Hand-over after the visit to the shield-can plant

The customer stamps small shield cans and packs them by hand. They want a floor-standing tape and reel machine at the end of the line that puts each can in embossed carrier tape, seals the cover tape and winds the result on a reel. With their sister plants we expect 60 machines a year.

**Cans:** 12 x 12 mm, up to 5 mm high, under 2 g, flat top, open side down. They come from the right, loose and turned any way, in a band 250 mm wide. Its middle lies 750 mm behind the machine's front face. The line ends in a lip that reaches 100 mm over our receiving surface, which must lie 1,000 ± 10 mm above the floor.

**Rate:** 2,500 cans an hour, two shifts.

**Tape:** EIA-481 carrier, 8 to 56 mm wide. The first job is 24 mm tape with pockets every 16 mm. Every pocket must be checked before it is covered. The cover tape is heat-activated, 120 to 200 °C, with peel force to EIA-481. A reel ends at a set count.

**Reels:** empty carrier on 550 mm reels, finished tape on 330 mm, bore 13 mm, up to 5 kg full.

**Stops:** the line keeps running during a reel change of up to five minutes. Those cans must be caught.

**Space:** 2,000 mm along the line, 1,250 mm deep, 2,300 mm high, doors shut. The floor takes 600 kg. The machine must roll out of the line for service.

**Safety:** operators clear the tape from the front many times a shift and don't want to open a guard first. Nobody may reach moving or hot parts from any side while it runs. ISO 13855 applies.

**Supplies:** one 230 V, 16 A socket and compressed air at 0.6 MPa, in a dry indoor hall.

The designer's answer:

**From a loose band to one can**

2,500 cans an hour gives me 3,600 / 2,500 = 1.44 s for each. In that time a can must be found, squared, lifted, placed and checked, and the tape must move on 16 mm.

My first thought is a camera over the incoming belt and a head that picks cans where they lie. The tape belongs at the front, where the operator works, so its pockets lie about 212 mm behind the front face. The cans lie 625 to 875 mm behind it. At 500 mm/s the trip out and back takes 1.7 to 2.7 s, which is too slow before anything is picked. So the cans must come to the head.

I let the 300 mm infeed belt feed a narrow cross belt that runs forward. The infeed belt's top is at 999.5 mm. Cans slide down a 26° slope of 0.1 mm spring-steel shim, which starts only about 0.1 mm off the belt, so a can's edge doesn't catch. The cross belt is 30 mm wide. Two one-sided deflectors turn the cans square, and the lane closes to 12.2 mm before an end stop. A fibre sensor there reports a can. The head's trip shrinks to 88 mm.

For the five-minute stop, the whole infeed conveyor rides on a shuttle with 50 mm of stroke. Pushed in, it feeds the slope; drawn back, it drops cans into a tray. Five minutes bring 208 cans of 0.72 cm³, or 150 cm³ solid. The tray holds 93 x 310 x 29 mm = 836 cm³, enough for a loose heap. The line's lip reaches 100 mm over the belt, so it still overlaps after the 50 mm move.

**Two depths for one nozzle**

The cross belt's top lies at 982 mm and the tape's ledge at 998 mm, so the nozzle needs two different bottom positions. An air cylinder has one. I use a stepper with a crank of 15 mm radius in a slot: 30 mm of lift and any depth by angle. Lifting 10 N takes at most 10 x 0.015 = 0.15 N m, against 0.35 N m rated. A brake holds it without power.

The nozzle's 2 mm hole at 85 kPa of vacuum holds 0.27 N. A 2 g can weighs 0.02 N.

The head crosses on a ball screw of 10 mm lead with a 100 W servo. At 3,000 rpm that is 500 mm/s. Two aluminium posts 20 mm thick carry the axis. At the rated 180 N they sway about 0.05 mm if their ends stay square: 180 x 293³ / (24 x 69,000 x 50,700).

**Moving, sealing and cutting the tape**

A friction roller would let small slips add up over a reel. The tape has holes every 4 mm, so two pin wheels of 50 teeth drive it, one at each end of the track. One pocket is four teeth, or 28.8°. The teeth are wire cut from 0.8 mm hard stainless strip, a separate ring screwed to a turned wheel.

The rear rail is fixed and the front one moves 48 mm on two rods and a screw, which covers 8 to 56 mm. Both are milled 6061, anodised because tape slides on them. A camera with a ring light looks into each pocket before the cover tape comes down.

Two hardened blades, 40 mm long with a 0.5 mm land, seal the edges while the tape rests. With 16 mm steps each point is pressed at least twice. Each blade sits on a brass block with a 100 W cartridge, under a polyimide insulator. Springs let each shoe find its own height; I estimate 43 to 73 N in all, still to be tested.

The knife is raked 10 mm over 64 mm. For 0.7 mm of plastic at an assumed 50 MPa, cutting takes 50 x 0.7² / (2 x 0.156) = 78 N. A 20 mm cylinder is rated at 140 N at 0.5 MPa. The lower blade has a throat for this pocket, so it changes with the job.

**Where the reels go**

Reels at the ends of a 1,200 mm body would need 1,200 + 550 + 330 = 2,080 mm, over the limit. Under the deck they stand side by side with 50 mm between them. Sealed tape leaves on the left, turns down over chutes of 75 mm radius and comes back in to the take-up reel. A full 5 kg reel for 56 mm tape hangs about 65 mm from the first bearing's middle: 49 N x 65 mm gives 63 MPa in the 8 mm stainless shaft. Even doubled for notches, that stays below its yield strength of at least 190 MPa.

**Body and guards**

The base is welded 40 x 40 x 3 steel tube under a 20 mm steel deck, milled so that the taping unit, conveyors and transfer axis bolt to one face. The deck weighs 1.2 x 1.1 x 0.02 x 7,850 = 207 kg. A 30 mm deck would add 104 kg and take my 520 kg estimate over the floor's limit. Four castors of 200 kg each hang 8 mm clear while the feet are down. On an uneven floor so stiff a frame can rest on two of them across a diagonal, with 520 / 2 = 260 kg on each, which is too much.

A front door would have to be opened at every jam, so the hood's front is open, with a light curtain just inside it. The operator box blocks a single tall one. I use two pairs: the lower ends below the box and the upper passes behind it, with 60 mm of overlap. The four hood doors have interlock switches.

On the left, an opening that lets an arm in would have to lie 850 mm from the knife, which is only 220 mm inside. So the tape leaves the hood by a slot of 64 x 20 mm, for which ISO 13857 asks 120 mm. Leading a new tape's end through it is to be tested.

**Making sixty a year**

Nothing here earns a mould or a casting pattern. Tube is sawn and welded. Sheet is laser cut and folded, which asks for relief at the door corners. Precise plates are milled, with corner radii to suit the cutter; the knife slots are wire cut. Shafts and rollers are turned. The one special section is the axis channel, an aluminium extrusion with its rail seat milled in afterwards. It uses only 22 m a year, so milling it from solid remains an option. Motors, guides, bearings, cylinders, belts, camera, curtains and controls are bought, except the interface board.

Assembly starts with the welded base, feet and castors. Backplate, air units and reel spindles go in before the deck closes the top. The transfer axis's posts go onto the deck first. The taping unit is built on its own wall and lowered on. Cross conveyor, shuttle, infeed and transfer axis follow, then the hood with its curtains, and last the panels and doors.

**Against the brief**

- Hand-over: met, 999.5 mm high, 276 mm clear between the edge strips.
- Cans: lane and pick heights suit 12 mm cans up to 5 mm high. Feeding without tipping is to be tested.
- Rate: to be tested. At full speed the head's moves take 0.6 s: 0.35 s across and 0.25 s of crank. The rest of the 1.44 s is for acceleration, suction and the check. Two shifts of eight hours make 40,000 cycles a day; the life of guides, belts and cable chain must still be worked out for that.
- Tape: the track adjusts from 8 to 56 mm; 32 mm and up need the anvils turned round, the rear shoe moved and the cover tape led another way. At 56 mm the tape overhangs its guide rollers by 5 mm, so that width is to be tested. The ledges pass pockets up to 19.7 mm wide on 24 mm tape, 0.4 mm short of the standard's largest, so that extreme is missed. To pass it, the two ledges must together lose at least 0.4 mm, leaving less under the seals; the other tape widths need the same sum.
- Pocket check: provided before covering; its reliability is to be tested.
- Seal: the heaters cover 120 to 200 °C; at the top a block loses about 0.0042 m² x 15 W/m²K x 180 K = 11 W to the air, of its 100 W. Peel force is to be tested.
- Set count: the knife is provided; its cut is to be tested, and so is the controller's count that calls for it.
- Reels: met for both diameters, the bore and 5 kg.
- Five-minute stop: missed in part. The tray is large enough, but a hand in the light curtain also cuts the infeed belt's motor, so cans pile up on the belt while new tape is threaded. Once the shuttle is back, that motor must run on with the curtain broken and the cabinet doors open, and a fixed screen must keep arms at the front off the belt. Where they land in the tray is to be tested.
- Space: met, about 1,780 x 1,150 x 2,055 mm with chutes, feet, pulls, buttons and lamp.
- Mass: 520 kg estimated, to be weighed. Rolling out: missed on an uneven floor; it needs castors of 300 kg each, half the floor's limit.
- Front guard: missed. The nozzle, lift, knife and hot shoes stay 120 mm or more behind the first beam, so at 2,000 mm/s they must stop within 60 ms, and the curtain uses 14 of them; that is to be tested. But the sealer's moving bridge lies only 78 mm behind the beam, and the cable chain comes within 14 mm of it on 56 mm tape. Both need fixed covers. The shoes also stay hot after a stop, so the bridge's cover must enclose them too, down to a tape slot too low for a finger. Its heat and the clearing of jams under it are to be tested.
- Other sides: missed. The left tape slot keeps hands off the knife, but the driven pin wheel's rim lies 87 mm inside it, 33 mm too near, and needs a cover. Lower down, the slot of 80 x 290 mm where the tape returns lets an arm in to the driven take-up reel, 95 mm inside. An arm also fits over and beside the infeed conveyor, whose belt and shuttle move outside the hood, and the front cabinet doors before the reels have no switches, nor has the side door, 175 mm from the supply reel. This needs a cover round the return slot and its chute, a tunnel, fencing and more switches.
- Supplies: met, 1,200 W / 230 V = 5.2 A, air regulated to 0.5 MPa.

The model that follows has none of these changes yet. Release waits for them all, and with them the machine must stay within 2,000 x 1,250 mm and 600 kg.

design.py (build123d, millimetres) builds the pieces and their assembly, and ends with product, the parts list, where each made piece names the folder of its shop programs. Its other words: bodies: what moves as one, the first standing still; joins: how the copies of a body hold; joints: a tree, each at 0 in the pose drawn; stops: copies that meet at the end of a range; loops: pins that close a linkage; couples: gears, screws, belts and cables; followers: pushed along until they touch; springs: their two ends; order: each copy with the way it comes from, and how far; show: about six seconds of the product at work; carries: the load of its use; yearly: how many are made in a year; spec: the ratings, loads, sizes and flows of such a product; drives: what moves each axis; tools: tool points with their payload; harnesses: wires and cables with their ends, holds and runs, cut to length. Part 1 of 10:

FILE: design.py
"""Inline SMD tape and reel machine. x runs right from the middle, y back from the front face, z up from the floor."""

import math
from typing import NamedTuple

from build123d import *


RIGHT, BACK, UP = Vector(1, 0, 0), Vector(0, 1, 0), Vector(0, 0, 1)
LEFT, FRONT, DOWN = -RIGHT, -BACK, -UP


class Room(NamedTuple):
    """The room that a block takes: left, right, front, back, bottom, top."""

    x0: float
    x1: float
    y0: float
    y1: float
    z0: float
    z1: float

    x = property(lambda r: (r.x0 + r.x1) / 2)
    y = property(lambda r: (r.y0 + r.y1) / 2)
    z = property(lambda r: (r.z0 + r.z1) / 2)
    foot = property(lambda r: (r.x, r.y, r.z0))
    middle = property(lambda r: (r.x, r.y, r.z))

    def but(self, **sizes):
        return self._replace(**sizes)

    def grown(self, x=0, y=0, z=0):
        return Room(self.x0 - x, self.x1 + x, self.y0 - y, self.y1 + y, self.z0 - z, self.z1 + z)


class Spring(NamedTuple):
    """A compression spring with closed ends."""

    outer: float
    wire: float
    coils: float
    free: float
    fitted: float


def pair(middle, pitch):
    return (middle - pitch / 2, middle + pitch / 2)


def row(first, pitch, count):
    return tuple(first + k * pitch for k in range(count))


def grid(xs, ys, zs):
    xs, ys, zs = (v if isinstance(v, (tuple, list)) else (v,) for v in (xs, ys, zs))
    return [(x, y, z) for x in xs for y in ys for z in zs]


def at(point, z=UP, x=None):
    """A place: where a piece's origin lies, and which way its z and x point."""
    x = x if x is not None else BACK if abs(Vector(z).X) > 0.9 else RIGHT
    return Plane(origin=tuple(point), x_dir=x, z_dir=z).location


def spot(place, point):
    return (place * Pos(*point)).position


def heading(place, way):
    return spot(place, way) - place.position


# ---------------------------------------------------------------- sizes: stock and screws

ORIGIN = (0, 0, 0)
THIN_SHEET, SHEET, THICK_SHEET, PANE = 1, 1.5, 2, 4
TUBE, TUBE_RADIUS, BASE_WALL, HOOD_WALL = 40, 4.5, 3, 2
CLEARANCE = {2.5: 2.9, 3: 3.4, 4: 4.5, 5: 5.5, 6: 6.6, 8: 9}
COUNTERBORE = {2.5: 5, 3: 6, 4: 8, 5: 10, 6: 11, 8: 14}
PITCH = {2.5: 0.45, 3: 0.5, 4: 0.7, 5: 0.8, 6: 1, 8: 1.25, 10: 1.5, 12: 1.75, 16: 2}
CAP_HEADS = {2.5: (4.5, 2), 3: (5.5, 2.5), 4: (7, 3), 5: (8.5, 4), 6: (10, 5), 8: (13, 6)}  # ISO 4762: across, key
BUTTON_HEADS = {3: (5.7, 2), 4: (7.6, 2.5), 5: (9.5, 3), 6: (10.5, 4)}  # ISO 7380: across, key
LEAST_FLOOR = 1.5
M8_RELIEF = (6.2, 3)  # diameter and length of the groove that a thread ends in
SEAT, JOURNAL, LEAD_IN = -0.015, 0.007, 0.5  # bearing seats N7 and journals m5, at the middle of their fields
SLIP = 0.02  # what comes off a shaft that a hub slides on
DOWEL, DOWEL_LENGTH, DOWEL_SET = 6, 16, 10  # ISO 2338 m6 in H7 holes, and how deep it is driven


# ---------------------------------------------------------------- sizes: base and cabinet

WIDTH, DEPTH, HEIGHT = 1200, 1100, 1770
SIDE, INNER = WIDTH / 2, WIDTH / 2 - TUBE
FRAME_BOTTOM, FRAME_TOP, DECK = 90, 790, 820
BAY_BOTTOM, BAY_TOP = FRAME_BOTTOM + TUBE, FRAME_TOP - TUBE
BAY_Z = (BAY_BOTTOM + BAY_TOP) / 2
RAIL_ZS = (FRAME_BOTTOM + TUBE / 2, FRAME_TOP - TUBE / 2)
POST_XS, POST_YS = pair(0, WIDTH - TUBE), pair(DEPTH / 2, DEPTH - TUBE)
SIDE_POST_YS = (340, 790)
REEL_RAIL_Y, PLATE_RAIL_Y = 278, 790
DECK_PLATE = Room(-SIDE, SIDE, 0, DEPTH, DECK - 20, DECK)
PAD_XS, PAD_YS, PAD_T = pair(0, 382), pair(DEPTH / 2, 334), DECK_PLATE.z0 - FRAME_TOP
FOOT_PLATE = Room(-20, 130, -20, 130, 0, 10)  # from the post's middle
CASTOR_OFFSET, CASTOR_HOLES, CASTOR_HEIGHT, CASTOR_WHEEL = 90, 50, 72, 50
FOOT_D, FOOT_THREAD = 88, 16
CORNERS = [at((x, y, FRAME_BOTTOM - FOOT_PLATE.z1), UP, way) for (x, y, _), way in zip(grid(POST_XS, POST_YS, 0), (RIGHT, FRONT, BACK, LEFT))]
TAPE_SLOT = Room(250, 335, 160, 240, DECK_PLATE.z0, DECK)
DECK_CORNER, TAPE_SLOT_CORNER = 2, 12
DECK_PORTS, DECK_PORT_D = [(x, y, DECK) for x, y in ((-400, 480), (175, 520), (-230, 990), (530, 720), (-525, 1030))], 40
TAPING_PORT, AXIS_PORT, REAR_PORT, SHUTTLE_PORT, HOOD_PORT = DECK_PORTS
LIFTING_HOLES = grid(pair(0, 1000), pair(DEPTH / 2, 860), DECK)  # M12
PANEL_GAP, TAB, TAB_T, PANEL_TAB_T, TAB_HOLE = 1, 26, 3, 5, 14
ISOLATOR_BAY = Room(SIDE - SHEET, SIDE, TUBE, SIDE_POST_YS[0] - TUBE / 2, BAY_BOTTOM, BAY_TOP)
FAN_BAY = Room(SIDE - SHEET, SIDE, SIDE_POST_YS[1] + TUBE / 2, DEPTH - TUBE, BAY_BOTTOM, BAY_TOP)
LEFT_BAY = Room(-SIDE, -SIDE + SHEET, TUBE, DEPTH - TUBE, BAY_BOTTOM, BAY_TOP)
RETURN_SLOT = LEFT_BAY.but(y0=157, y1=237, z0=320, z1=610)
CHUTE_RADIUS, CHUTE_ARC, CHUTE_FLANGE, CHUTE_TAIL = 75, 63, 30, 10  # EIA-481's least bend of 56 mm tape
EXIT_CHUTE = Room(-SIDE - 130, -SIDE + CHUTE_FLANGE, *pair(RETURN_SLOT.y, 68), DECK, DECK + 19)  # its arm and straight part
CHUTE = EXIT_CHUTE.but(x1=-SIDE, z0=695, z1=714)
LOOP_BRACKET = Room(LEFT_BAY.x1, LEFT_BAY.x1 + 38, *pair(218, 36), 270, 300)
LOOP_SENSOR, LOOP_SENSOR_D, LOOP_SENSOR_LENGTH = (LOOP_BRACKET.x1 - 16, LOOP_BRACKET.y, LOOP_BRACKET.z1), 18, 45  # looks up; taut tape passes 170 or more above it
ISOLATOR, ISOLATOR_HOLES, QUARTER_TURN = (SIDE, 190, 666), 48, 90
RATING_PLATE = Room(SIDE, SIDE + 0.5, 120, 282, 272, 372)
FAN, FAN_HOLES = (SIDE, 940, 430), 105
FAN_RINGS, FAN_SLOT, FAN_SPOKE = row(17, 8, 6), 5, 5
VENT_HOLES, VENT_HOLE = grid(SIDE, row(957, 12, 7), row(666, 12, 6)), 9
MAINS_GLAND, AIR_INLET = (SIDE, 958, 180), (SIDE, 1013, 180)
PLUG_D, PLUG_GRIP, PLUG_BODY = 36.5, 38, 18  # CEE 7/7

# ---------------------------------------------------------------- sizes: hood

ROOF_RADIUS = 100
SKIN = SIDE - SHEET
HOOD_INNER = SKIN - TUBE
ROOF_SEAM = 430  # ground flush
SILL, LINTEL = 895, 1585
FRONT_OPENING = Room(-500, 500, 0, SHEET, SILL, 1670)
REAR_OPENING = Room(-450, 450, DEPTH - SHEET, DEPTH, SILL, 1625)
REBATE, REBATE_T = 15, 2
RIGHT_DOORWAY = Room(SKIN, SIDE, 100, 478, SILL, LINTEL)
WINDOW_BAY = Room(SKIN, SIDE, 558, 1052, 1213, LINTEL)
CONVEYOR_OPENING = Room(SKIN, SIDE, 558, 1040, DECK - 40, 1113)
TAPE_OPENING = Room(-SIDE, -SKIN, *pair(RETURN_SLOT.y, 64), 938, 958)  # no higher than 20, ISO 13857
CHUTE_NOTCH = TAPE_OPENING.but(y0=EXIT_CHUTE.y0 - 3, y1=EXIT_CHUTE.y1 + 3, z0=DECK - 5, z1=DECK + 5)  # the hood comes down over the exit chute's arm
LEFT_DOORWAY = Room(-SIDE, -SKIN, 558, 1052, SILL, LINTEL)
OPENING_RADIUS, WINDOW_RADIUS = 30, 28
MULLION_YS, MULLION = (60, 518), 80
SIDE_BEAM = Room(HOOD_INNER, SKIN, SHEET, DEPTH - SHEET, LINTEL, LINTEL + TUBE)
FRONT_BEAM = Room(-HOOD_INNER, HOOD_INNER, SHEET, SHEET + TUBE, FRONT_OPENING.z1 + REBATE_T, FRONT_OPENING.z1 + REBATE_T + TUBE)
FRONT_SILL = FRONT_BEAM.but(z0=SILL - REBATE_T - TUBE, z1=SILL - REBATE_T)
REAR_BEAM = Room(-SKIN, SKIN, DEPTH - SHEET - TUBE, DEPTH - SHEET, REAR_OPENING.z1, REAR_OPENING.z1 + TUBE)
REAR_SILL = REAR_BEAM.but(x0=-HOOD_INNER, x1=HOOD_INNER, z0=SILL - TUBE, z1=SILL)
REAR_JAMB = REAR_BEAM.but(x0=REAR_OPENING.x0 - TUBE, x1=REAR_OPENING.x0, z0=SILL, z1=REAR_BEAM.z0)  # backs the skin where an open door meets it
RIGHT_SILL = Room(HOOD_INNER, SKIN, RIGHT_DOORWAY.y0, RIGHT_DOORWAY.y1, SILL - TUBE, SILL)
LEFT_SILL = Room(-SKIN, -HOOD_INNER, LEFT_DOORWAY.y0, REAR_BEAM.y0, SILL - TUBE, SILL)
HOOD_FOOT = Room(-15, 15, -15, 15, 0, 5)
HOOD_FEET = grid(pair(0, 2 * (HOOD_INNER - HOOD_FOOT.x1)), (78, MULLION_YS[1]), DECK)
PANEL_WINDOW = (356, 246)
SIDE_BUTTONS = grid(SIDE, row(900, 58, 3), 1166)
OPERATOR_PLATE = Room(166, 445, 18, 20, 1436, FRONT_BEAM.z0)
OPERATOR_LEDGE = 23
OPERATOR_BOX = OPERATOR_PLATE.grown(x=-OPERATOR_LEDGE - 1).but(y0=OPERATOR_PLATE.y1, y1=66)
OPERATOR_RADIUS, OPERATOR_SCREW_Z = 14, 1525
OPERATOR_PORT, SHEET_PORT_D = (OPERATOR_BOX.x1 - SHEET, OPERATOR_BOX.y1 - 20, OPERATOR_BOX.z1 - 55), 26  # in the right wall, before the light curtain's upper beams
OPERATOR_SCREWS = grid(pair(OPERATOR_PLATE.x, 263), OPERATOR_PLATE.y0, pair(OPERATOR_SCREW_Z, 134))
TOUCH_PANEL = Room(207, 407, 12, OPERATOR_PLATE.y0, 1500, 1645)
SCREEN, TOUCH_CUTOUT = (152, 87), TOUCH_PANEL.grown(x=-4, z=-4).but(y0=OPERATOR_PLATE.y0, y1=50)
SOCKET_BAY = TOUCH_CUTOUT.grown(z=-9).but(x0=320, y0=34)
FRONT_BUTTONS = grid(row(216, 60, 4), OPERATOR_PLATE.y0, 1469)
BUTTON_HOLE = 22.5  # IEC 60947-5-1
BUTTON_TRAVEL, BUTTON_FLOOR, BUTTON_STEM, BUTTON_COLLAR = 4, 3, (10, 8), (14, 2)
CURTAIN_BAR = Room(504, 529, SHEET, SHEET + 20, 915, 1640)
CURTAIN_SCREWS = grid(513, 0, (930, *row(1147, 238, 3)))
# Two cascaded pairs fill the front opening: the lower beams end under the operator box, the upper ones overlap them and pass behind it
# Hot shoes, nozzle, lift and knife stay 120 or more behind the first beam that a hand meets, ISO 13855
CURTAIN, CURTAIN_Z, CURTAIN_HOLES, CURTAIN_LEAD = Room(-12.5, 12.5, -14, 14, 0, 540), SILL + 2, (41, 433), 350
UPPER_CURTAIN, UPPER_CURTAIN_HOLES, UPPER_CURTAIN_LEAD = CURTAIN.but(z1=310), (41, 203), 245
UPPER_CURTAIN_Y, UPPER_CURTAIN_Z = OPERATOR_BOX.y1 + SHEET + 6, CURTAIN_Z + 460
CURTAIN_PITCH, CURTAIN_LENS, CURTAIN_SIDE_HOLE_Y = 10, 4, 7
TOWER, TOWER_D, TOWER_HOLES = (468, 60, HEIGHT), 52, 38
TOWER_BODY, TIER, TIER_RING = 153, 35, 9
TOWER_PLATE, BUZZER_SLOT, BUZZER_ZS = Room(-13, 13, -30, -20.5, 123, 139), Room(16, 30, -18, -8, 0, 1.5), row(126, 4, 3)
WORK_LIGHT, LIGHT_TAB = Room(-500, -100, FRONT_BEAM.y1, FRONT_BEAM.y1 + 12, *pair(FRONT_BEAM.z, 24)), (16, 3)

# ---------------------------------------------------------------- sizes: doors and panes

DOOR_DEPTH, HINGE_GAP, LATCH_GAP, END_GAP = 20, 2.5, 1, 1.7
PIVOT_IN, PIVOT_DEEP = 28.5, 10
PIVOT_BUSH_D, PIVOT_BUSH = 9, 10
PULL_IN, PULL_CUTOUT, PULL_HOLES = 42, (30, 88), 99
PANE_LAP, STUD_EDGE = 20, 10
PANE_WASHER = (12, 1)  # 0.5 N m on the nut puts 7 MPa on the acrylic
CATCH_IN, SWITCH_IN, CATCH_HOLES, CATCH = 50, 110, 32, Room(-22, 22, 22, 36, -14, 0)
DOOR_MAGNET, DOOR_MAGNET_HOLES = Room(-18, 18, 6, 19, -END_GAP - SHEET - 8, -END_GAP - SHEET), 22
LOCK_IN, LOCK_EDGE, LOCK_D, LOCK_FLATS, LOCK_HEAD = 110, 32, 22, 20, (28, 5)  # quarter-turn locks keep the electrics behind a key
LOCK_GRIP, LOCK_STEM, LOCK_SQUARE, LOCK_WELL = TUBE + 0.3, 14, 8, (17, 10)
LOCK_CAM = Room(-10, 45, -10, 10, -LOCK_GRIP - 4, -LOCK_GRIP)


class Leaf(NamedTuple):
    """The opening that a door fills, and its window: width, height, shift toward the latch."""

    width: float
    height: float
    window: tuple = None
    pane: str = None


class Door(NamedTuple):
    """A leaf in its opening: the middle of its face, the ways to its latch edge and into the machine, the tubes under and over it."""

    leaf: str
    middle: tuple
    latch: Vector
    inward: Vector
    sill: str
    head: str
    swing: float
    meets: str

    place = property(lambda d: at(d.middle, d.latch.cross(d.inward), d.latch))
    pivot = property(lambda d: spot(d.place, (PIVOT_IN - LEAVES[d.leaf].width / 2, PIVOT_DEEP, 0)))
    pull = property(lambda d: d.place * Pos(LEAVES[d.leaf].width / 2 - PULL_IN, 0, 0))

    def pivot_end(self, way):
        return at(self.pivot + way * LEAVES[self.leaf].height / 2, -way)

    def lock(self, way):
        leaf = LEAVES[self.leaf]
        return at(Vector(self.middle) + self.latch * (leaf.width / 2 - LOCK_IN) + way * (leaf.height / 2 - LOCK_EDGE), -self.inward, way)

    def under_head(self, from_latch):
        leaf = LEAVES[self.leaf]
        return at(Vector(self.middle) + self.latch * (leaf.width / 2 - from_latch) + UP * leaf.height / 2, UP, self.inward.cross(UP))


LEAVES = {
    "Front cabinet door": Leaf(INNER, BAY_TOP - BAY_BOTTOM, (358, 458, 0), "Cabinet pane"),
    "Side cabinet door": Leaf(SIDE_POST_YS[1] - SIDE_POST_YS[0] - TUBE, BAY_TOP - BAY_BOTTOM),
    "Rear cabinet door": Leaf(INNER, BAY_TOP - BAY_BOTTOM),
    "Right hood door": Leaf(RIGHT_DOORWAY.y1 - RIGHT_DOORWAY.y0, LINTEL - SILL, (212, 560, -6), "Right door pane"),
    "Left hood door": Leaf(LEFT_DOORWAY.y1 - LEFT_DOORWAY.y0, LINTEL - SILL, (358, 568, -14), "Left door pane"),
    "Rear hood door": Leaf(REAR_OPENING.x1, REAR_OPENING.z1 - SILL, (290, 620, -7), "Rear door pane"),
}
CABINET_SWING, HOOD_SWING, RIGHT_SWING = 144.8, 141.3, 112.2
DOORS = {
    "front left door": Door("Front cabinet door", (-INNER / 2, 0, BAY_Z), RIGHT, BACK, "Door sill rail-1", "Door head rail-1", CABINET_SWING, "Corner post-1"),
    "front right door": Door("Front cabinet door", (INNER / 2, 0, BAY_Z), LEFT, BACK, "Door sill rail-1", "Door head rail-1", CABINET_SWING, "Corner post-3"),
    "side door": Door("Side cabinet door", (SIDE, sum(SIDE_POST_YS) / 2, BAY_Z), BACK, LEFT, "Right sill rail-1", "Right head rail-1", CABINET_SWING, "Side post-1"),
    "rear left door": Door("Rear cabinet door", (-INNER / 2, DEPTH, BAY_Z), RIGHT, FRONT, "Door sill rail-2", "Door head rail-2", CABINET_SWING, "Corner post-2"),
    "rear right door": Door("Rear cabinet door", (INNER / 2, DEPTH, BAY_Z), LEFT, FRONT, "Door sill rail-2", "Door head rail-2", CABINET_SWING, "Corner post-4"),
    "right hood door": Door("Right hood door", (SIDE, RIGHT_DOORWAY.y, RIGHT_DOORWAY.z), FRONT, LEFT, "Right hood sill-1", "Right hood beam-1", RIGHT_SWING, "Infeed front rail-1"),
    "left hood door": Door("Left hood door", (-SIDE, LEFT_DOORWAY.y, LEFT_DOORWAY.z), FRONT, RIGHT, "Left hood sill-1", "Left hood beam-1", HOOD_SWING, "Hood left side-1"),
    "rear left hood door": Door("Rear hood door", (REAR_OPENING.x0 / 2, DEPTH, REAR_OPENING.z), RIGHT, FRONT, "Rear hood sill-1", "Rear hood beam-1", HOOD_SWING, "Hood back-1"),
    "rear right hood door": Door("Rear hood door", (REAR_OPENING.x1 / 2, DEPTH, REAR_OPENING.z), LEFT, FRONT, "Rear hood sill-1", "Rear hood beam-1", HOOD_SWING, "Hood back-1"),
}
HOOD_DOORS = [door for name, door in DOORS.items() if "hood" in name]
WINDOW_PANEL_PLACE = at((SIDE, WINDOW_BAY.y, WINDOW_BAY.z), UP, BACK)

# pane, its place, its window, the sheet that carries it, the body
GLAZING = [(LEAVES[d.leaf].pane, d.place * Pos(LEAVES[d.leaf].window[2], SHEET, 0), LEAVES[d.leaf].window[:2], d.leaf, name) for name, d in DOORS.items() if LEAVES[d.leaf].pane]
GLAZING.append(("Panel pane", WINDOW_PANEL_PLACE * Pos(0, SHEET, 0), PANEL_WINDOW, "Window panel", "frame"))


def stud_points(window):
    w, h = (size + 2 * (PANE_LAP - STUD_EDGE) for size in window[:2])
    sides = row(-(3 * h // 8), 3 * h // 8, 3)
    return grid(pair(0, w), 0, sides if h > w else sides[::2]) + grid(pair(0, w // 2) if w > 280 else 0, 0, pair(0, h))


def tab_points(bay, x):
    return grid(x, (bay.y0 + TAB_HOLE, bay.y1 - TAB_HOLE), (bay.z0 + TAB_HOLE, bay.z1 - TAB_HOLE))


def tab_places(bay, x, inward):
    """Tabs in the four corners of a bay, each with its x and y toward the tubes."""
    places = []
    for point in tab_points(bay, x):
        a, b = BACK if point[1] > bay.y else FRONT, UP if point[2] > bay.z else DOWN
        places.append(at(point, inward, a if a.cross(b).dot(inward) > 0 else b))
    return places


STUDS = [(place * at(p, BACK), sheet, body) for _, place, window, sheet, body in GLAZING for p in stud_points(window)]
LOCKS = {f"{side} lock of the {name}": (name, DOORS[name].lock(way)) for name in DOORS if DOORS[name].leaf == "Rear cabinet door" for side, way in (("lower", DOWN), ("upper", UP))}
LOCKED_DOORS, LOCK_PLACES = map(list, zip(*LOCKS.values()))


def doors_with(leaf):
    return [name for name, door in DOORS.items() if door.leaf == leaf]


def glazed(name):
    return [place for pane_name, place, *_ in GLAZING if pane_name == name]


# ---------------------------------------------------------------- sizes: bought guides and motors

RAIL_12, RAIL_12_HEIGHT, RAIL_12_PITCH = (12, 8), 13, 25  # miniature profile rail, size 12
BLOCK_12, BLOCK_12_HOLES = (27, 34.7), (20, 15)
LONG_BLOCK, LONG_BLOCK_HOLES = (27, 45.4), 20  # rated 36 N m in pitch, against the sealer's 6.6
END_CAP, WIPER = 6.5, 1  # of a guide block
NEMA_23, NEMA_23_PILOT = 47.14, 38.1
NEMA_17, NEMA_11, SMALL_PILOT = 31, 23, 22
MOTOR_FLANGE, MOTOR_SHAFT = 5, 20

# ---------------------------------------------------------------- sizes: tape track

TAPE, TAPE_WIDTHS, TAPE_PLAY = 24, (8, 12, 16, 24, 32, 44, 56), 0.2  # EIA-481 carrier tape; play on each side
TAPE_RANGE, WIDE_TAPE = (TAPE_WIDTHS[0], TAPE_WIDTHS[-1]), 32  # wide tapes have a second row of holes
TAPE_EDGE, LEDGE, TRACK_TOP, STRIP = 225, 998, 999, 1
HOLE_LINE = TAPE_EDGE - 1.75  # EIA-481
POCKET_LINE = HOLE_LINE - 11.5  # EIA-481
POCKET_ROOM = (14, 7)  # width and depth of the way that the pockets of the tape in use take
TRACK_WALL = Room(-535, 203, 246, 258, DECK, TRACK_TOP)
WALL_FRONT, WALL_BACK, WALL_T = TRACK_WALL.y0, TRACK_WALL.y1, TRACK_WALL.y1 - TRACK_WALL.y0
(HOSE_PASS, CABLE_PASS), PASS_D = grid((-290, -10), WALL_FRONT, 880), 25
REAR_RAIL = Room(-446, TRACK_WALL.x1, TAPE_EDGE - 3.3, WALL_FRONT, 965, TRACK_TOP)
FRONT_RAIL = REAR_RAIL.but(y0=173, y1=TAPE_EDGE - TAPE + 1)
REAR_RAIL_SCREWS = grid((-350, -190, -10, 60), WALL_BACK, 982)
REAR_STRIP = REAR_RAIL.but(x0=-250, x1=192, y1=WALL_FRONT - 1, z0=TRACK_TOP, z1=TRACK_TOP + STRIP)
FRONT_STRIP = REAR_STRIP.but(y0=FRONT_RAIL.y0, y1=FRONT_RAIL.y1)
STRIP_SCREW_XS = row(-238, 84, 6)
STAND_XS, STAND_T, STAND_FOOT, STAND_SCREW_YS = (-257, 175), 12, 16, (156, 200)
APRON = Room(STAND_XS[0] - STAND_T / 2, STAND_XS[1] + STAND_T / 2, 120, 120 + SHEET, DECK + 1, 962)
APRON_LIP, APRON_SCREW_ZS = (8, 12), (850, 953)
WIDTH_ROD_XS, WIDTH_SCREW_X, WIDTH_Z = (-205, 95), -50, 942
WIDTH_RANGE = (TAPE - TAPE_RANGE[1], TAPE - TAPE_RANGE[0])
WIDTH_ROD, WIDTH_SHOULDER, WIDTH_STOP, WIDTH_THREAD = 12, 20, 3, 8
WIDTH_SCREW_LENGTH, WIDTH_THREAD_LENGTH, KNOB_D = 106, 86, 32
BUSH_D, BUSH_LENGTH = 16, 25
CARRIER, CARRIER_HOLES = Room(-15, 15, 0, FRONT_RAIL.y1 - FRONT_RAIL.y0, -14, FRONT_RAIL.z0 - WIDTH_Z), 18
PIN_RIM, PINS, PIN_HEIGHT = 63.4, 50, 1.2  # 4 mm pitch at the tape's middle, EIA-481
PIN_ROOT, PIN_TIP, SPROCKET_T, SPROCKET_HOLES = 1.2, 0.5, 0.8, 34
WHEEL_PILOT, WHEEL_T, WHEEL_HUB = (16, 2), 4.5, 16.5
WHEEL_FACE = HOLE_LINE + SPROCKET_T / 2 - WALL_BACK  # along the spindle
INDEX_XS, INDEX_Z = (-480, 156), LEDGE - PIN_RIM / 2  # 159 holes apart
REEL_XS, REEL_Z, REEL_POST = (-340, 150), BAY_Z, Room(-45, 45, -WALL_T, 0, -345, 345)  # take-up and supply
REEL_WIDTH, REEL_BACK, ARBOR_D, ARBOR_LENGTH, ARBOR_FLANGE, ARBOR_HUB = 30, 30, 12.7, 80, (60, 4), 13
DRIVE_PIN, DRIVE_PIN_D, DRIVE_PIN_LENGTH = (-8.3, 0, -REEL_BACK - 4), 2, 20  # in a keyway of the reel
HOUSING, HOUSING_LENGTH, HOUSING_HOLES, BEARING_SPAN = 56, 64, 36, 19
SPINDLE_D, SPINDLE_NOSE, SPINDLE_TAIL, SPINDLE_COLLAR, SPINDLE_PASS = 8, 36, 16, 11, 18
BEARING_D, BEARING_WIDTH, HOUSING_FLOOR = 22, 7, 29  # 608
BRAKE_D, BRAKE_FELT, BRAKE_DISC, BRAKE_SPRING = 34, 3, 3, Spring(12, 1.5, 6, 30, 22)  # 60 N give 0.2 N m
BRAKE_FACE, BRAKE_THREAD = HOUSING_FLOOR + BRAKE_FELT - 0.3, (46, 74)  # along the spindle
SPINDLES = {name: at((x, WALL_BACK, z), BACK) for name, x, z in zip(("left pin wheel", "right pin wheel", "take-up", "supply"), INDEX_XS + REEL_XS, (INDEX_Z, INDEX_Z, REEL_Z, REEL_Z))}
DRIVEN_SPINDLES = list(SPINDLES)[:3]
HUB_D, HUB_SCREW, SHAFT_FLAT = 22, 20, 3.5
SPINDLE_FLATS = [Room(SHAFT_FLAT, 5, -5, 5, *span) for span in ((-36, -14), (33, 42))]
BRAKE_FLATS = [SPINDLE_FLATS[0], SPINDLE_FLATS[1].but(z0=HOUSING_FLOOR, z1=BRAKE_THREAD[1] + 1)]
WIDTH_COLLAR, KNOB_FLAT = 14, Room(SHAFT_FLAT, 5, -5, 5, 15, 28)
COUPLING_D, COUPLING_START, COUPLING_SCREWS = 20, 31, (37, 51)  # along the spindle
ROLLER_FACE, ROLLER_LENGTH, ROLLER_D, ROLLER_BORE = 234, 60, 26, 8.1
EXIT_POST = Room(-592, -554, ROLLER_FACE, WALL_FRONT, DECK, 956)
EXIT_FOOT = EXIT_POST.but(y0=WALL_FRONT, y1=WALL_FRONT + 45, z1=DECK + 10)
ENTRY_PLATE = Room(184, 280, ROLLER_FACE, WALL_FRONT, 892, 996)
ENTRY_CHUTE = Room(REAR_RAIL.x1 + 1, REAR_RAIL.x1 + 1 + CHUTE_RADIUS, ROLLER_FACE - ROLLER_LENGTH, ROLLER_FACE, 935, LEDGE - POCKET_ROOM[1])
ENTRY_SCREWS, ENTRY_SETTING = [(222, WALL_FRONT, 974), (254, WALL_FRONT, 949)], 12  # slots set it to the depth of the pockets
TAPE_ROLLERS = {"exit roller": (EXIT_POST.x, ROLLER_FACE, 941), "lower entry roller": (ENTRY_CHUTE.x1 - ROLLER_D / 2, ROLLER_FACE, 914)}
PINCH_D, PINCH_PIVOT, PINCH_LIFT, PINCH_SPRING_X = 20, (-440, 233, 1022), 10.8, -422
PINCH_SPRING, SPRING_SEAT = Spring(8, 0.9, 8, 28, 21), (8.5, 3)
PINCH_ARM, PINCH_EYE, PINCH_HEEL = Room(-78, 31, 0.1, WALL_BACK - PINCH_PIVOT[1] - 0.2, -8, 9), (16, -21), (6, -17.5)  # from the pivot; width and underside of eye and heel
PINCH_AXIS = (INDEX_XS[0], PINCH_PIVOT[1], LEDGE + PINCH_D / 2)
SENSOR, SENSOR_HOLES = Room(-11, 11, -6, 6, 0, 7), 14
POCKET_SENSOR = (-111, 182, FRONT_STRIP.z1)
TAPE_SENSOR, THUMB_SCREW = Room(98, 132, 163, FRONT_RAIL.y0, 966, TRACK_TOP), (120, 163, 989)
TAPE_SIGHT = FRONT_RAIL.but(x0=124, x1=131, z0=LEDGE - 6)  # the sensor sees the tape's edge and pockets go by through this notch
RAIL_HANDLE, RAIL_HANDLE_SIZE = (-284, FRONT_RAIL.y0, 993), (10, 48)

# ---------------------------------------------------------------- sizes: sealer and cutter

SEAL_X, SEAL_STROKE = -313, 10
SEAL_PRESS, SHOE_GIVE = 1, 2  # how far a shoe gives on an empty track, and at most
SHOES = ["rear shoe", "front shoe"]
SEAL_LINES = (REAR_RAIL.y0 + 0.1, FRONT_RAIL.y1 - 0.1)
WIDE_SEALS = (1, 3.3)  # how much further in the rear and the front seal lie on wide tapes, EIA-481
ANVIL_LENGTH, ANVIL_T, ANVIL_REACH, ANVIL_HOLES = 44, 6, 6.5, 28  # reach: from its screws to its edge for narrow tapes
REAR_ANVIL = Room(*pair(SEAL_X, ANVIL_LENGTH), REAR_RAIL.y0, REAR_RAIL.y0 + 2 * ANVIL_REACH + WIDE_SEALS[0], LEDGE - ANVIL_T, LEDGE)
FRONT_ANVIL = REAR_ANVIL.but(y0=FRONT_RAIL.y1 - 2 * ANVIL_REACH - WIDE_SEALS[1], y1=FRONT_RAIL.y1)
ANVIL_NOTCH = REAR_ANVIL.grown(x=0.1).but(y0=FRONT_RAIL.y0, y1=WALL_FRONT, z1=TRACK_TOP)
HEATERS = [at((SEAL_X, y, LEDGE + SEAL_STROKE - SEAL_PRESS), UP, way) for y, way in zip(SEAL_LINES, (RIGHT, LEFT))]
BLADE, BLADE_LAND, BLADE_LIP, BLADE_COVE, BLADE_HOLES = Room(-20, 20, 0, 3, 0, 26), 0.5, 3.5, 2, 12
HEATER_BLOCK, HEATER_HOLES, CARTRIDGE_Z, PROBE_Z, BLADE_SCREW_Z = Room(-28, 28, BLADE.y1, 14, 6, 28), 26, 12, 19.5, 21
HEATER_EARTH = (24, HEATER_BLOCK.y1, 24.5)  # each block's own earth screw, on the hot side of the insulator
CARTRIDGE_D, CARTRIDGE_LENGTH, HEATER_NECK = 6, 50, 4  # the leads leave by its ceramic neck
CUT_OUT_D, CUT_OUT_LENGTH = 15, 12
LEAD_ENDS = [h * at((0, HEATER_BLOCK.y, 0), way, UP) for h, way in zip(HEATERS, (RIGHT, LEFT))]  # both heaters' leads leave on the side away from the knife
INSULATOR = HEATER_BLOCK.but(z0=HEATER_BLOCK.z1, z1=37)
BRIDGE = Room(*pair(SEAL_X, 40), 114, WALL_BACK - RAIL_12_HEIGHT, 1046, 1056)
BRIDGE_NOSE, BRIDGE_LEG = (18, 35), 40  # width and length; height beside the guide block
SHOE_SPRING, SHOE_GUIDE, SHOE_GUIDE_LENGTH = Spring(6, 0.8, 5, 12, 10), 4, 25  # four springs press with 43 to 73 N
SHOE_GUIDES = grid(pair(0, 48), INSULATOR.y, INSULATOR.z1)
SADDLE = INSULATOR.grown(y=0.5).but(z0=INSULATOR.z1 + SHOE_SPRING.fitted, z1=INSULATOR.z1 + SHOE_GUIDE_LENGTH)
SADDLE_SEAT = Room(*pair(0, BRIDGE.x1 - BRIDGE.x0 + 0.1), SADDLE.y0, SADDLE.y1, SADDLE.z0, BRIDGE.z1 - HEATERS[0].position.Z)
SADDLE_WAIST = SADDLE.grown(x=-9).but(z0=SADDLE.z1 - 4)
SADDLE_SCREWS = [spot(heater, SADDLE_WAIST.foot) for heater in HEATERS]
SQUARE_NUT, NUT_GROOVE = Room(-3.5, 3.5, -3.5, 3.5, -3.2, 0), (7.2, 4)  # DIN 557 M4; its groove's width and depth
SADDLE_TRAVEL = [(SEAL_X, SADDLE_SCREWS[1].Y + end + math.copysign(SQUARE_NUT.y1, end)) for end in WIDTH_RANGE]
SADDLE_TAP, SHOE_GROWTH = (-11, SADDLE.y, SADDLE_WAIST.z0), 1  # M4 for the earth screw or the plunger; the slot that lets a hot shoe grow
SADDLE_PLUNGER = spot(HEATERS[1], (*SADDLE_TAP[:2], SADDLE_SEAT.z1 + 7.55))
SADDLE_DETENTS = [(SADDLE_PLUNGER.X, SADDLE_PLUNGER.Y + TAPE - w + WIDE_SEALS[1] * (w >= WIDE_TAPE), BRIDGE.z1) for w in TAPE_WIDTHS]
SEAL_BLOCK_Z, SLIDE_LEG = 1032, 8
SEAL_POST = Room(*pair(SEAL_X, 34), WALL_BACK, WALL_BACK + 12, 930, 1056)
SEAL_CYLINDER, SEAL_CYLINDER_HOLES = Room(*pair(SEAL_X, 29), *pair(122, 29), 948, 990), 20
SEAL_BRACKET = SEAL_POST.but(y0=106, y1=WALL_FRONT, z0=936, z1=SEAL_CYLINDER.z0)
SEAL_NOTCH = Room(*pair(SEAL_X, 44), WALL_FRONT, WALL_BACK, TRACK_TOP - 7, TRACK_TOP + 10)  # room for the guide block
RAIL_FOOT = Room(*pair(SEAL_X, 30), FRONT_RAIL.y0, FRONT_RAIL.y1, SEAL_BRACKET.z1 + 0.04, FRONT_RAIL.z0)
RAIL_LOCK = at((SEAL_X, RAIL_FOOT.y, SEAL_BRACKET.z0), DOWN)
WIDTH_TICKS = [Room(SEAL_BRACKET.x1 - 10, SEAL_BRACKET.x1 - 2, *pair(RAIL_FOOT.y0 + TAPE - w, 1), SEAL_BRACKET.z1 - 0.3, SEAL_BRACKET.z1) for w in TAPE_WIDTHS]
SEALER_SPRING, SEALER_SPRING_BORE = Spring(5.5, 0.7, 36, 62, 44), 6  # 11 N hold the 7 N sealer up without air
SEALER_SPRING_FOOT = (SEAL_X, BRIDGE.y1 - SLIDE_LEG / 2, REAR_RAIL.z0 + 5)
CUT_X, CUT_STROKE, CUT_BLOCK_Z = -386, 35, 1085
CUT_CYLINDER, CUT_CYLINDER_HOLES = Room(*pair(CUT_X, 36), *pair(204, 36), 1124, 1179), 25.5
CUT_BRACKET = Room(*pair(CUT_X, 40), 184, WALL_BACK, 1112, CUT_CYLINDER.z0)
KNIFE_HOLDER = Room(*pair(CUT_X, 12), 165, BRIDGE.y1, *pair(CUT_BLOCK_Z, 38))
KNIFE, KNIFE_RAKE, KNIFE_BEVEL = Room(KNIFE_HOLDER.x1, KNIFE_HOLDER.x1 + 2, 166, 230, 1016, 1086), 10, 1.9
KNIFE_SLOT = Room(KNIFE.x0 - 0.2, KNIFE.x0 + 2.8, FRONT_RAIL.y0, WALL_FRONT, 978, TRACK_TOP)
SHEAR_GAP = 0.05
SHEAR = Room(KNIFE.x0 - SHEAR_GAP - 14, KNIFE.x0 - SHEAR_GAP, 160, WALL_FRONT - 0.5, LEDGE - 14, LEDGE)  # screwed to the rear rail; the front rail slides under it
SHEAR_THROAT, THROAT_CORNER = Room(SHEAR.x0, SHEAR.x1, *pair(POCKET_LINE, POCKET_ROOM[0]), LEDGE - POCKET_ROOM[1], LEDGE + 2), 1
SHEAR_NOTCH = KNIFE_SLOT.but(x0=SHEAR.x0, z0=SHEAR.z0)
SHEAR_PASS = SHEAR_NOTCH.but(x0=SHEAR.x0 - 0.3, z0=SHEAR.z0 - 0.2)
REED, REED_D, REED_SCREW = Room(-11, 11, -1.3, 1.3, -2.5, 0.5), 4, 8  # rib, body and set screw of a reed switch in a 4 mm C-slot
REED_TIP = 0.25 - REED_D / 2  # the screw's flat tip bears on the slot's round floor
SEAL_REED = at((SEAL_CYLINDER.x0, SEAL_CYLINDER.y, SEAL_CYLINDER.z + SEAL_STROKE / 2), LEFT, UP)
CUT_REED = at((CUT_CYLINDER.x1, CUT_CYLINDER.y + 8, CUT_CYLINDER.z1 - 14), RIGHT, UP)
SEAL_RAIL_Z, SEAL_RAIL_LENGTH, CUT_RAIL_Z, LONG_RAIL = 1026, 60, 1060, 100

# ---------------------------------------------------------------- sizes: cover tape and camera

MAST = Room(-490, -366, WALL_BACK, WALL_BACK + 12, 900, 1325)
MAST_FOOT, MAST_HEEL, MAST_HEAD, MAST_SHOULDER = -430, 1005, 36, 1190
COVER_X, COVER_Z = -423, 1302
COVER_SPINDLE = at((COVER_X, WALL_BACK, COVER_Z), FRONT)
COVER_BOSS, COVER_FELT, COVER_CAP, COVER_FLANGE, COVER_CORE = 22, 2, 8, 3, 21  # along the spindle
COVER_MIDDLE = COVER_BOSS + COVER_FELT + COVER_CAP + COVER_FLANGE + COVER_CORE / 2
COVER_END = COVER_MIDDLE + COVER_CORE / 2 + COVER_FLANGE + COVER_CAP
COVER_FLANGE_D, COVER_CAP_D, COVER_CORE_D = 214, 72, 75.8  # for the 76.2 core of cover tape
COVER_SPRING, COVER_NUT = Spring(18, 1.5, 5, 34, 26), (25, 14)
COVER_AXLE, COVER_AXLE_D, COVER_BOSS_D, COVER_NECK = 132, 10, 24, (20, 10)
COVER_WASHER, COVER_THREAD = (24, 2), 46
COVER_NUT_Z = COVER_END + COVER_WASHER[1] + COVER_SPRING.fitted
COVER_FLAT = Room(4, COVER_AXLE_D / 2 + 1, *pair(0, COVER_AXLE_D), COVER_END - 1, COVER_AXLE + 1)  # keys the washer and takes the nut's set screw
CORE_RING, CORE_RING_Z, CORE_GROOVE = (73, 2), -3, 2.8  # O-ring's bore and cord; the roll's core squeezes it 20%
COVER_SIDES = [COVER_SPINDLE * at((0, 0, COVER_MIDDLE), way) * Pos(0, 0, COVER_CORE / 2) for way in (DOWN, UP)]
COVER_SENSOR = at((COVER_X, WALL_BACK, COVER_Z - 46), FRONT)  # sees the last turns of the roll through the clear flange
VISION_POST = Room(-265, -225, WALL_BACK, WALL_BACK + 15, 920, 1230)
GUIDE_PINS = [(-258, WALL_BACK, 1005), (-233, WALL_BACK, 1143)]
GUIDE_PIN_D, GUIDE_PIN_LENGTH = 8, 94
COVER_TAPE, COVER_LINE = 21.3, 211.7  # the cover for 24 mm tape, and its middle, clear of the sprocket holes
GUIDE_COLLAR_D, GUIDE_COLLAR = 16, 7
COLLAR_FLAT = Room(5.4, GUIDE_COLLAR_D / 2, *pair(0, GUIDE_COLLAR_D), *pair(0, GUIDE_COLLAR))  # clears the rails
CAMERA = Room(*pair(-172, 29), *pair(212, 29), 1168, 1212)
CAMERA_DATA, CAMERA_POWER = grid(pair(CAMERA.x, 15), CAMERA.y, CAMERA.z1)
CAMERA_BRACKET = Room(VISION_POST.x0, CAMERA.x1, WALL_FRONT, WALL_BACK, 1172, 1206)
RING_LIGHT, RING_LIGHT_Z = (100, 50, 25), 1095
LIGHT_BRACKET = Room(VISION_POST.x0, -148, 238, WALL_BACK, RING_LIGHT_Z + RING_LIGHT[2], 1130)
GUIDE_ARM_Y, GUIDE_ARM_FOOT, GUIDE_ARM_HEAD = 240, (-252, 1197), (-226, 1249)
COVER_ROLLER, COVER_ROLLER_LENGTH = (GUIDE_ARM_HEAD[0], GUIDE_ARM_Y, GUIDE_ARM_HEAD[1]), 50


def rail_holes(length, pitch=RAIL_12_PITCH):
    count = int(length // pitch)
    return row(-(count - 1) * pitch / 2, pitch, count)


def cylinder_ports(body):
    return grid(body.x1, body.y, (body.z0 + 8, body.z1 - 8))


# ---------------------------------------------------------------- sizes: transfer axis

AXIS_BEAM = Room(44, 120, 86, 560, 1128, 1148)
AXIS_X, SCREW_Z, SCREW_LEAD, TRANSFER_RANGE = AXIS_BEAM.x, 1184, 10, (-180, 60)
AXIS_FOOT = Room(*pair(AXIS_X, 104), 278, 525, DECK, DECK + 15)
AXIS_POST_YS, AXIS_POST_T, AXIS_POST_HOLES = (291, 500), 20, 44
AXIS_POST_EYE = (77, AXIS_POST_YS[0] - AXIS_POST_T / 2, 1081)  # it hangs by this hole in the anodising bath
AXIS_BASE, AXIS_FLOOR, AXIS_WALL = AXIS_BEAM.but(y0=98, y1=460, z0=AXIS_BEAM.z1, z1=1184), 7, 8
AXIS_BED = AXIS_BASE.z0 + AXIS_FLOOR
END_PLATE = AXIS_BASE.but(y0=AXIS_BEAM.y0, y1=AXIS_BASE.y0, z1=1204)
DRIVE_BLOCK = END_PLATE.but(y0=AXIS_BASE.y1, y1=524, z1=1206)
AXIS_COVER = Room(*pair(AXIS_X, 62), END_PLATE.y0 + 3, DRIVE_BLOCK.y0 + 12, 1200, END_PLATE.z1)
END_SCREW_XS, END_SCREW_ZS = pair(AXIS_X, 68), (1153, 1178)
WIDE_RAIL, WIDE_RAIL_HEIGHT, WIDE_RAIL_LENGTH, WIDE_RAIL_PITCH = (24, 8.5), 14, 350, 40  # wide miniature rail, size 12
WIDE_BLOCK, WIDE_BLOCK_HOLES = (40, 60.4), 28
CARRIAGE = Room(*pair(AXIS_X, 52), 293, 385, AXIS_BED + WIDE_RAIL_HEIGHT, 1198)
CARRIAGE_WINGS, CARRIAGE_EAR = CARRIAGE.grown(x=18).but(z0=1187, z1=1208), 11
NUT_D, NUT_FLANGE, NUT_HOLES = 20, 6, 28
NUT_NIPPLE = (12, -7, NUT_FLANGE / 2)
RAIL_SEAT = AXIS_BASE.but(x0=AXIS_X - WIDE_RAIL[0] / 2, x1=AXIS_X + WIDE_RAIL[0] / 2 + 0.2, z0=AXIS_BED, z1=AXIS_BED + 1.5)
RAIL_PAD = RAIL_SEAT.but(x0=AXIS_X - 16, x1=AXIS_X + 16)
RETAINER_THREAD, RETAINER_NOSE, RETAINER_LENGTH, RETAINER_SLOT = 26, 3.5, 10, (3, 2)
AXIS_BEARINGS = [at((AXIS_X, DRIVE_BLOCK.y0 + 4 + y, SCREW_Z), BACK) for y in (0, 7)]
AXIS_LOCK = AXIS_BEARINGS[1] * Pos(0, 0, 7)
FLOATING_BEARING = at((AXIS_X, END_PLATE.y1 - 7, SCREW_Z), BACK)
SERVO, SERVO_HOLES, SERVO_PILOT = at((AXIS_X, DRIVE_BLOCK.y1, SCREW_Z), FRONT, LEFT), 32.5, 30
SERVO_COUPLING_YS = pair(DRIVE_BLOCK.y1 - 21.5, 14)  # its set screws
BUFFERS = [at((CARRIAGE.x0 + 3.5, y, 1177), way) for y, way in ((END_PLATE.y1, BACK), (DRIVE_BLOCK.y0, FRONT))]
LIMIT_SENSORS = grid(AXIS_BASE.x1, [CARRIAGE.y + end for end in TRANSFER_RANGE], 1164)
FOOT_DOWELS, BASE_DOWELS = grid(AXIS_X, pair(AXIS_FOOT.y, 130), DECK), grid(AXIS_X, pair(AXIS_BASE.y, 280), AXIS_BASE.z0)
SLOTTED, DOWEL_SLOT = (FOOT_DOWELS[1], BASE_DOWELS[1]), 3  # the second dowel of a pair stands in a slot
# where each dowel crosses its joint, the copy that it is driven into, the copy that it locates
DOWELS = [
    *[(p, "Deck-1", "Axis foot-1") for p in FOOT_DOWELS],
    *[((AXIS_X, y, AXIS_FOOT.z1), "Axis foot-1", f"Axis post-{k}") for k, y in enumerate(AXIS_POST_YS, 1)],
    *[((AXIS_X, y, AXIS_BEAM.z0), f"Axis post-{k}", "Axis beam-1") for k, y in enumerate(AXIS_POST_YS, 1)],
    *[(p, "Axis beam-1", "Axis base-1") for p in BASE_DOWELS],
]
LIMIT_TRIPS = (-108, 52)  # the drive goes no further, which keeps the chain out of the light curtain; the widest tape's pockets lie at -103
FLAG, FLAG_GAP = Room(CARRIAGE_WINGS.x1, CARRIAGE_WINGS.x1 + 4, *[y - trip for (_, y, _), trip in zip(LIMIT_SENSORS, LIMIT_TRIPS)], 1158, 1200), 1
CHAIN_TRAY, TRAY_LIP = Room(AXIS_BEAM.x1, 190, 88, 480, 1125, 1147), 12
CHAIN_X, CHAIN_WIDTH, CHAIN_HEIGHT, CHAIN_RADIUS, CHAIN_BEND_Y = 165, 28, 28, 65, 180
CHAIN_LOW = CHAIN_TRAY.z0 + SHEET + CHAIN_HEIGHT / 2
CHAIN_HIGH = CHAIN_LOW + 2 * CHAIN_RADIUS
CHAIN_BEND_LINKS, CHAIN_LOW_LINKS, CHAIN_HIGH_LINKS = 6, 1, 3
CHAIN_PITCH = 2 * CHAIN_RADIUS * math.sin(math.pi / 2 / CHAIN_BEND_LINKS)
CHAIN_PINS = [
    *grid(CHAIN_X, row(CHAIN_BEND_Y + CHAIN_LOW_LINKS * CHAIN_PITCH, -CHAIN_PITCH, CHAIN_LOW_LINKS), CHAIN_LOW),
    *[(CHAIN_X, CHAIN_BEND_Y - CHAIN_RADIUS * math.sin(a), CHAIN_LOW + CHAIN_RADIUS * (1 - math.cos(a))) for a in row(0, math.pi / CHAIN_BEND_LINKS, CHAIN_BEND_LINKS)],
    *grid(CHAIN_X, row(CHAIN_BEND_Y, CHAIN_PITCH, CHAIN_HIGH_LINKS + 1), CHAIN_HIGH),
]
CHAIN_LINKS = [f"chain link {k}" for k in range(1, len(CHAIN_PINS))]
LINK_BEND = 180 / CHAIN_BEND_LINKS
LINK_STOP = math.degrees(2 * math.asin(CHAIN_PITCH / 2 / 55))  # the links meet at the chain's least radius, 55
CHAIN_BENDS = [0] * CHAIN_LOW_LINKS + [LINK_BEND / 2] + [LINK_BEND] * (CHAIN_BEND_LINKS - 1) + [LINK_BEND / 2] + [0] * (CHAIN_HIGH_LINKS - 1)
CHAIN_END, CHAIN_END_HOLES = 44, (24, 36)
CHAIN_BRACKET = Room(CARRIAGE_WINGS.x1, 182, 296, 344, CARRIAGE_WINGS.z1 + 0.5, CHAIN_HIGH - CHAIN_HEIGHT / 2)

# ---------------------------------------------------------------- sizes: head

NOZZLE_X, NOZZLE_Y, NOZZLE_TIP, NOZZLE_GIVE = -101, 300, 1013, 4
HEAD_BASE = Room(-40, CARRIAGE_WINGS.x1, 271.5, 408.5, CARRIAGE_WINGS.z1, CARRIAGE_WINGS.z1 + 10)
HEAD_COVER = Room(-14, 110, HEAD_BASE.y0 - SHEET, HEAD_BASE.y1 + SHEET, HEAD_BASE.z0 - 2, 1351)
HEAD_COVER_SCREW_XS = pair(HEAD_COVER.x, 100)

COVER_STAY, COVER_STAY_HOLES = Room(HEAD_COVER.x0, HEAD_COVER.x0 + 10, HEAD_BASE.y0, HEAD_BASE.y0 + 5, 1219, 1309), 78
COVER_NOTCH = Room(28, 85, HEAD_COVER.y0, HEAD_BASE.y0, 1180, 1281)
HEAD_PORT, HEAD_AIR = (HEAD_COVER.x1, 322, 1280), at((HEAD_COVER.x1, 312, 1312), RIGHT, BACK)
BULKHEAD_D, BULKHEAD_LENGTH, BULKHEAD_ELBOW = 12, 14, (22, 14)  # reach and height of its outer mouth
LINE_FILTER, FILTER_STEM, FILTER_LENGTH = HEAD_AIR * Pos(BULKHEAD_ELBOW[0], 0, 0), 10, 52
FILTER_FOOT = Room(20, 32, -5, 17, 0, 2)
UPRIGHT = Room(HEAD_BASE.x0 - 12, HEAD_BASE.x0, 280, HEAD_BASE.y1, 1140, 1322)
LIFT_RAIL_Z, LIFT_BLOCK_Z = 1200, 1215
CRANK_Y, CRANK_Z, CRANK_THROW, FOLLOWER_D = 360, 1275, 15, 12
LIFT_MOTOR = at((UPRIGHT.x1, CRANK_Y, CRANK_Z), LEFT, DOWN)
CRANK = at((UPRIGHT.x0 - 2, CRANK_Y, CRANK_Z), LEFT, DOWN)
FOLLOWER = CRANK * Pos(-CRANK_THROW, 0, 10)
LIFT_SLIDE = Room(UPRIGHT.x0 - RAIL_12_HEIGHT - 8, UPRIGHT.x0 - RAIL_12_HEIGHT, *pair(NOZZLE_Y, 32), 1105, CRANK_Z + CRANK_THROW + 14)
MOTOR_SHELF = LIFT_SLIDE.but(x0=NOZZLE_X - 16, x1=LIFT_SLIDE.x0, z1=LIFT_SLIDE.z0 + 8)
TURN_MOTOR, TURN_MOTOR_LENGTH = at((NOZZLE_X, NOZZLE_Y, MOTOR_SHELF.z1), DOWN), 52
NOZZLE_SEAT = at((NOZZLE_X, NOZZLE_Y, NOZZLE_TIP + 23))
HOLDER_BODY, HOLDER_STEM, SLEEVE_LENGTH, SLEEVE_D, KEY_Z = 18, 20, 45, 13, 32  # from the seat
NOZZLE_SPRING = Spring(5.2, 0.5, 9, 19, 14)  # 2.9 N against the 2.4 N that -85 kPa pull on the stem
KEYWAY, KEYWAY_FLOOR, KEYWAY_ZS = 2.1, 2, (KEY_Z - NOZZLE_GIVE - 0.5, KEY_Z - 0.05)
SHAFT_SEAL, SEAL_GAP, SHAFT_SOCKET = (2.5, 1), 0.8, 12  # O-ring's bore and cord, its room under the hollow shaft
ELBOW = (18, 8.5)  # reach and height of an elbow fitting's mouth


# ---------------------------------------------------------------- sizes: infeed conveyor and its shuttle

INFEED = Room(-25, 1045, 590, 914, 951, 1001)
INFEED_RAIL, INFEED_BELT, BELT_T, INFEED_ROLLER = 10, 300, 1.5, 40
INFEED_INSIDE = INFEED.grown(y=-INFEED_RAIL)
INFEED_SPAN = INFEED_INSIDE.y1 - INFEED_INSIDE.y0
HEAD_X, TAIL_X, ROLLER_Z, TAIL_SLOT, TAIL_STUB = 0, 1021, 978, (996, 1031), 10
PULLEY_FLAT = Room(5.5, 7, -7, 7, INFEED_SPAN / 2 + 24, INFEED_SPAN / 2 + 44)  # along the head roller
HEAD_ROLLER, TAIL_ROLLER = (at((x, INFEED.y, ROLLER_Z), BACK) for x in (HEAD_X, TAIL_X))
INFEED_BEARINGS = [roller * at(ORIGIN, way) * Pos(0, 0, INFEED_SPAN / 2 + shift) for roller, shift in ((HEAD_ROLLER, 0), (TAIL_ROLLER, -9)) for way in (DOWN, UP)]
INFEED_BED = INFEED_INSIDE.but(x0=HEAD_X + 26, x1=TAIL_X - 40, z0=990, z1=ROLLER_Z + INFEED_ROLLER / 2)
BED_SCREW_XS, EDGE_SCREW_XS = row(146, 97.5, 9), row(45, 225, 5)
EDGE_STRIP = Room(-520, 520, -5, 19, 0, 2)
SHUTTLE_BASE, SHUTTLE_STROKE = Room(200, 867, *pair(INFEED.y, 374), DECK, DECK + 15), 50
SHAFT_RAIL_X, SHAFT_RAIL_YS, SHAFT_RAIL_LENGTH, SHAFT_HEIGHT = 530, pair(INFEED.y, 304), 600, 27  # supported shaft 20
SHAFT_BLOCK_XS, SHAFT_BLOCK_HOLES = (390, 688), 35
SHUTTLE_PLATE = Room(240, 828, *pair(INFEED.y, 352), SHUTTLE_BASE.z1 + 50, SHUTTLE_BASE.z1 + 62)
LEG_XS, LEG, LEG_SCREW_PITCH, LEG_SCREW_ZS = (293, 780), Room(-40, 40, -5, 5, 0, 999 - SHUTTLE_PLATE.z1), 30, (958, 988)
LEG_YS = (INFEED.y0 + LEG.y0, INFEED.y1 + LEG.y1)
ROD_BLOCK = Room(788, SHUTTLE_PLATE.x1, *pair(INFEED.y, 50), SHUTTLE_PLATE.z1, SHUTTLE_PLATE.z1 + 20)
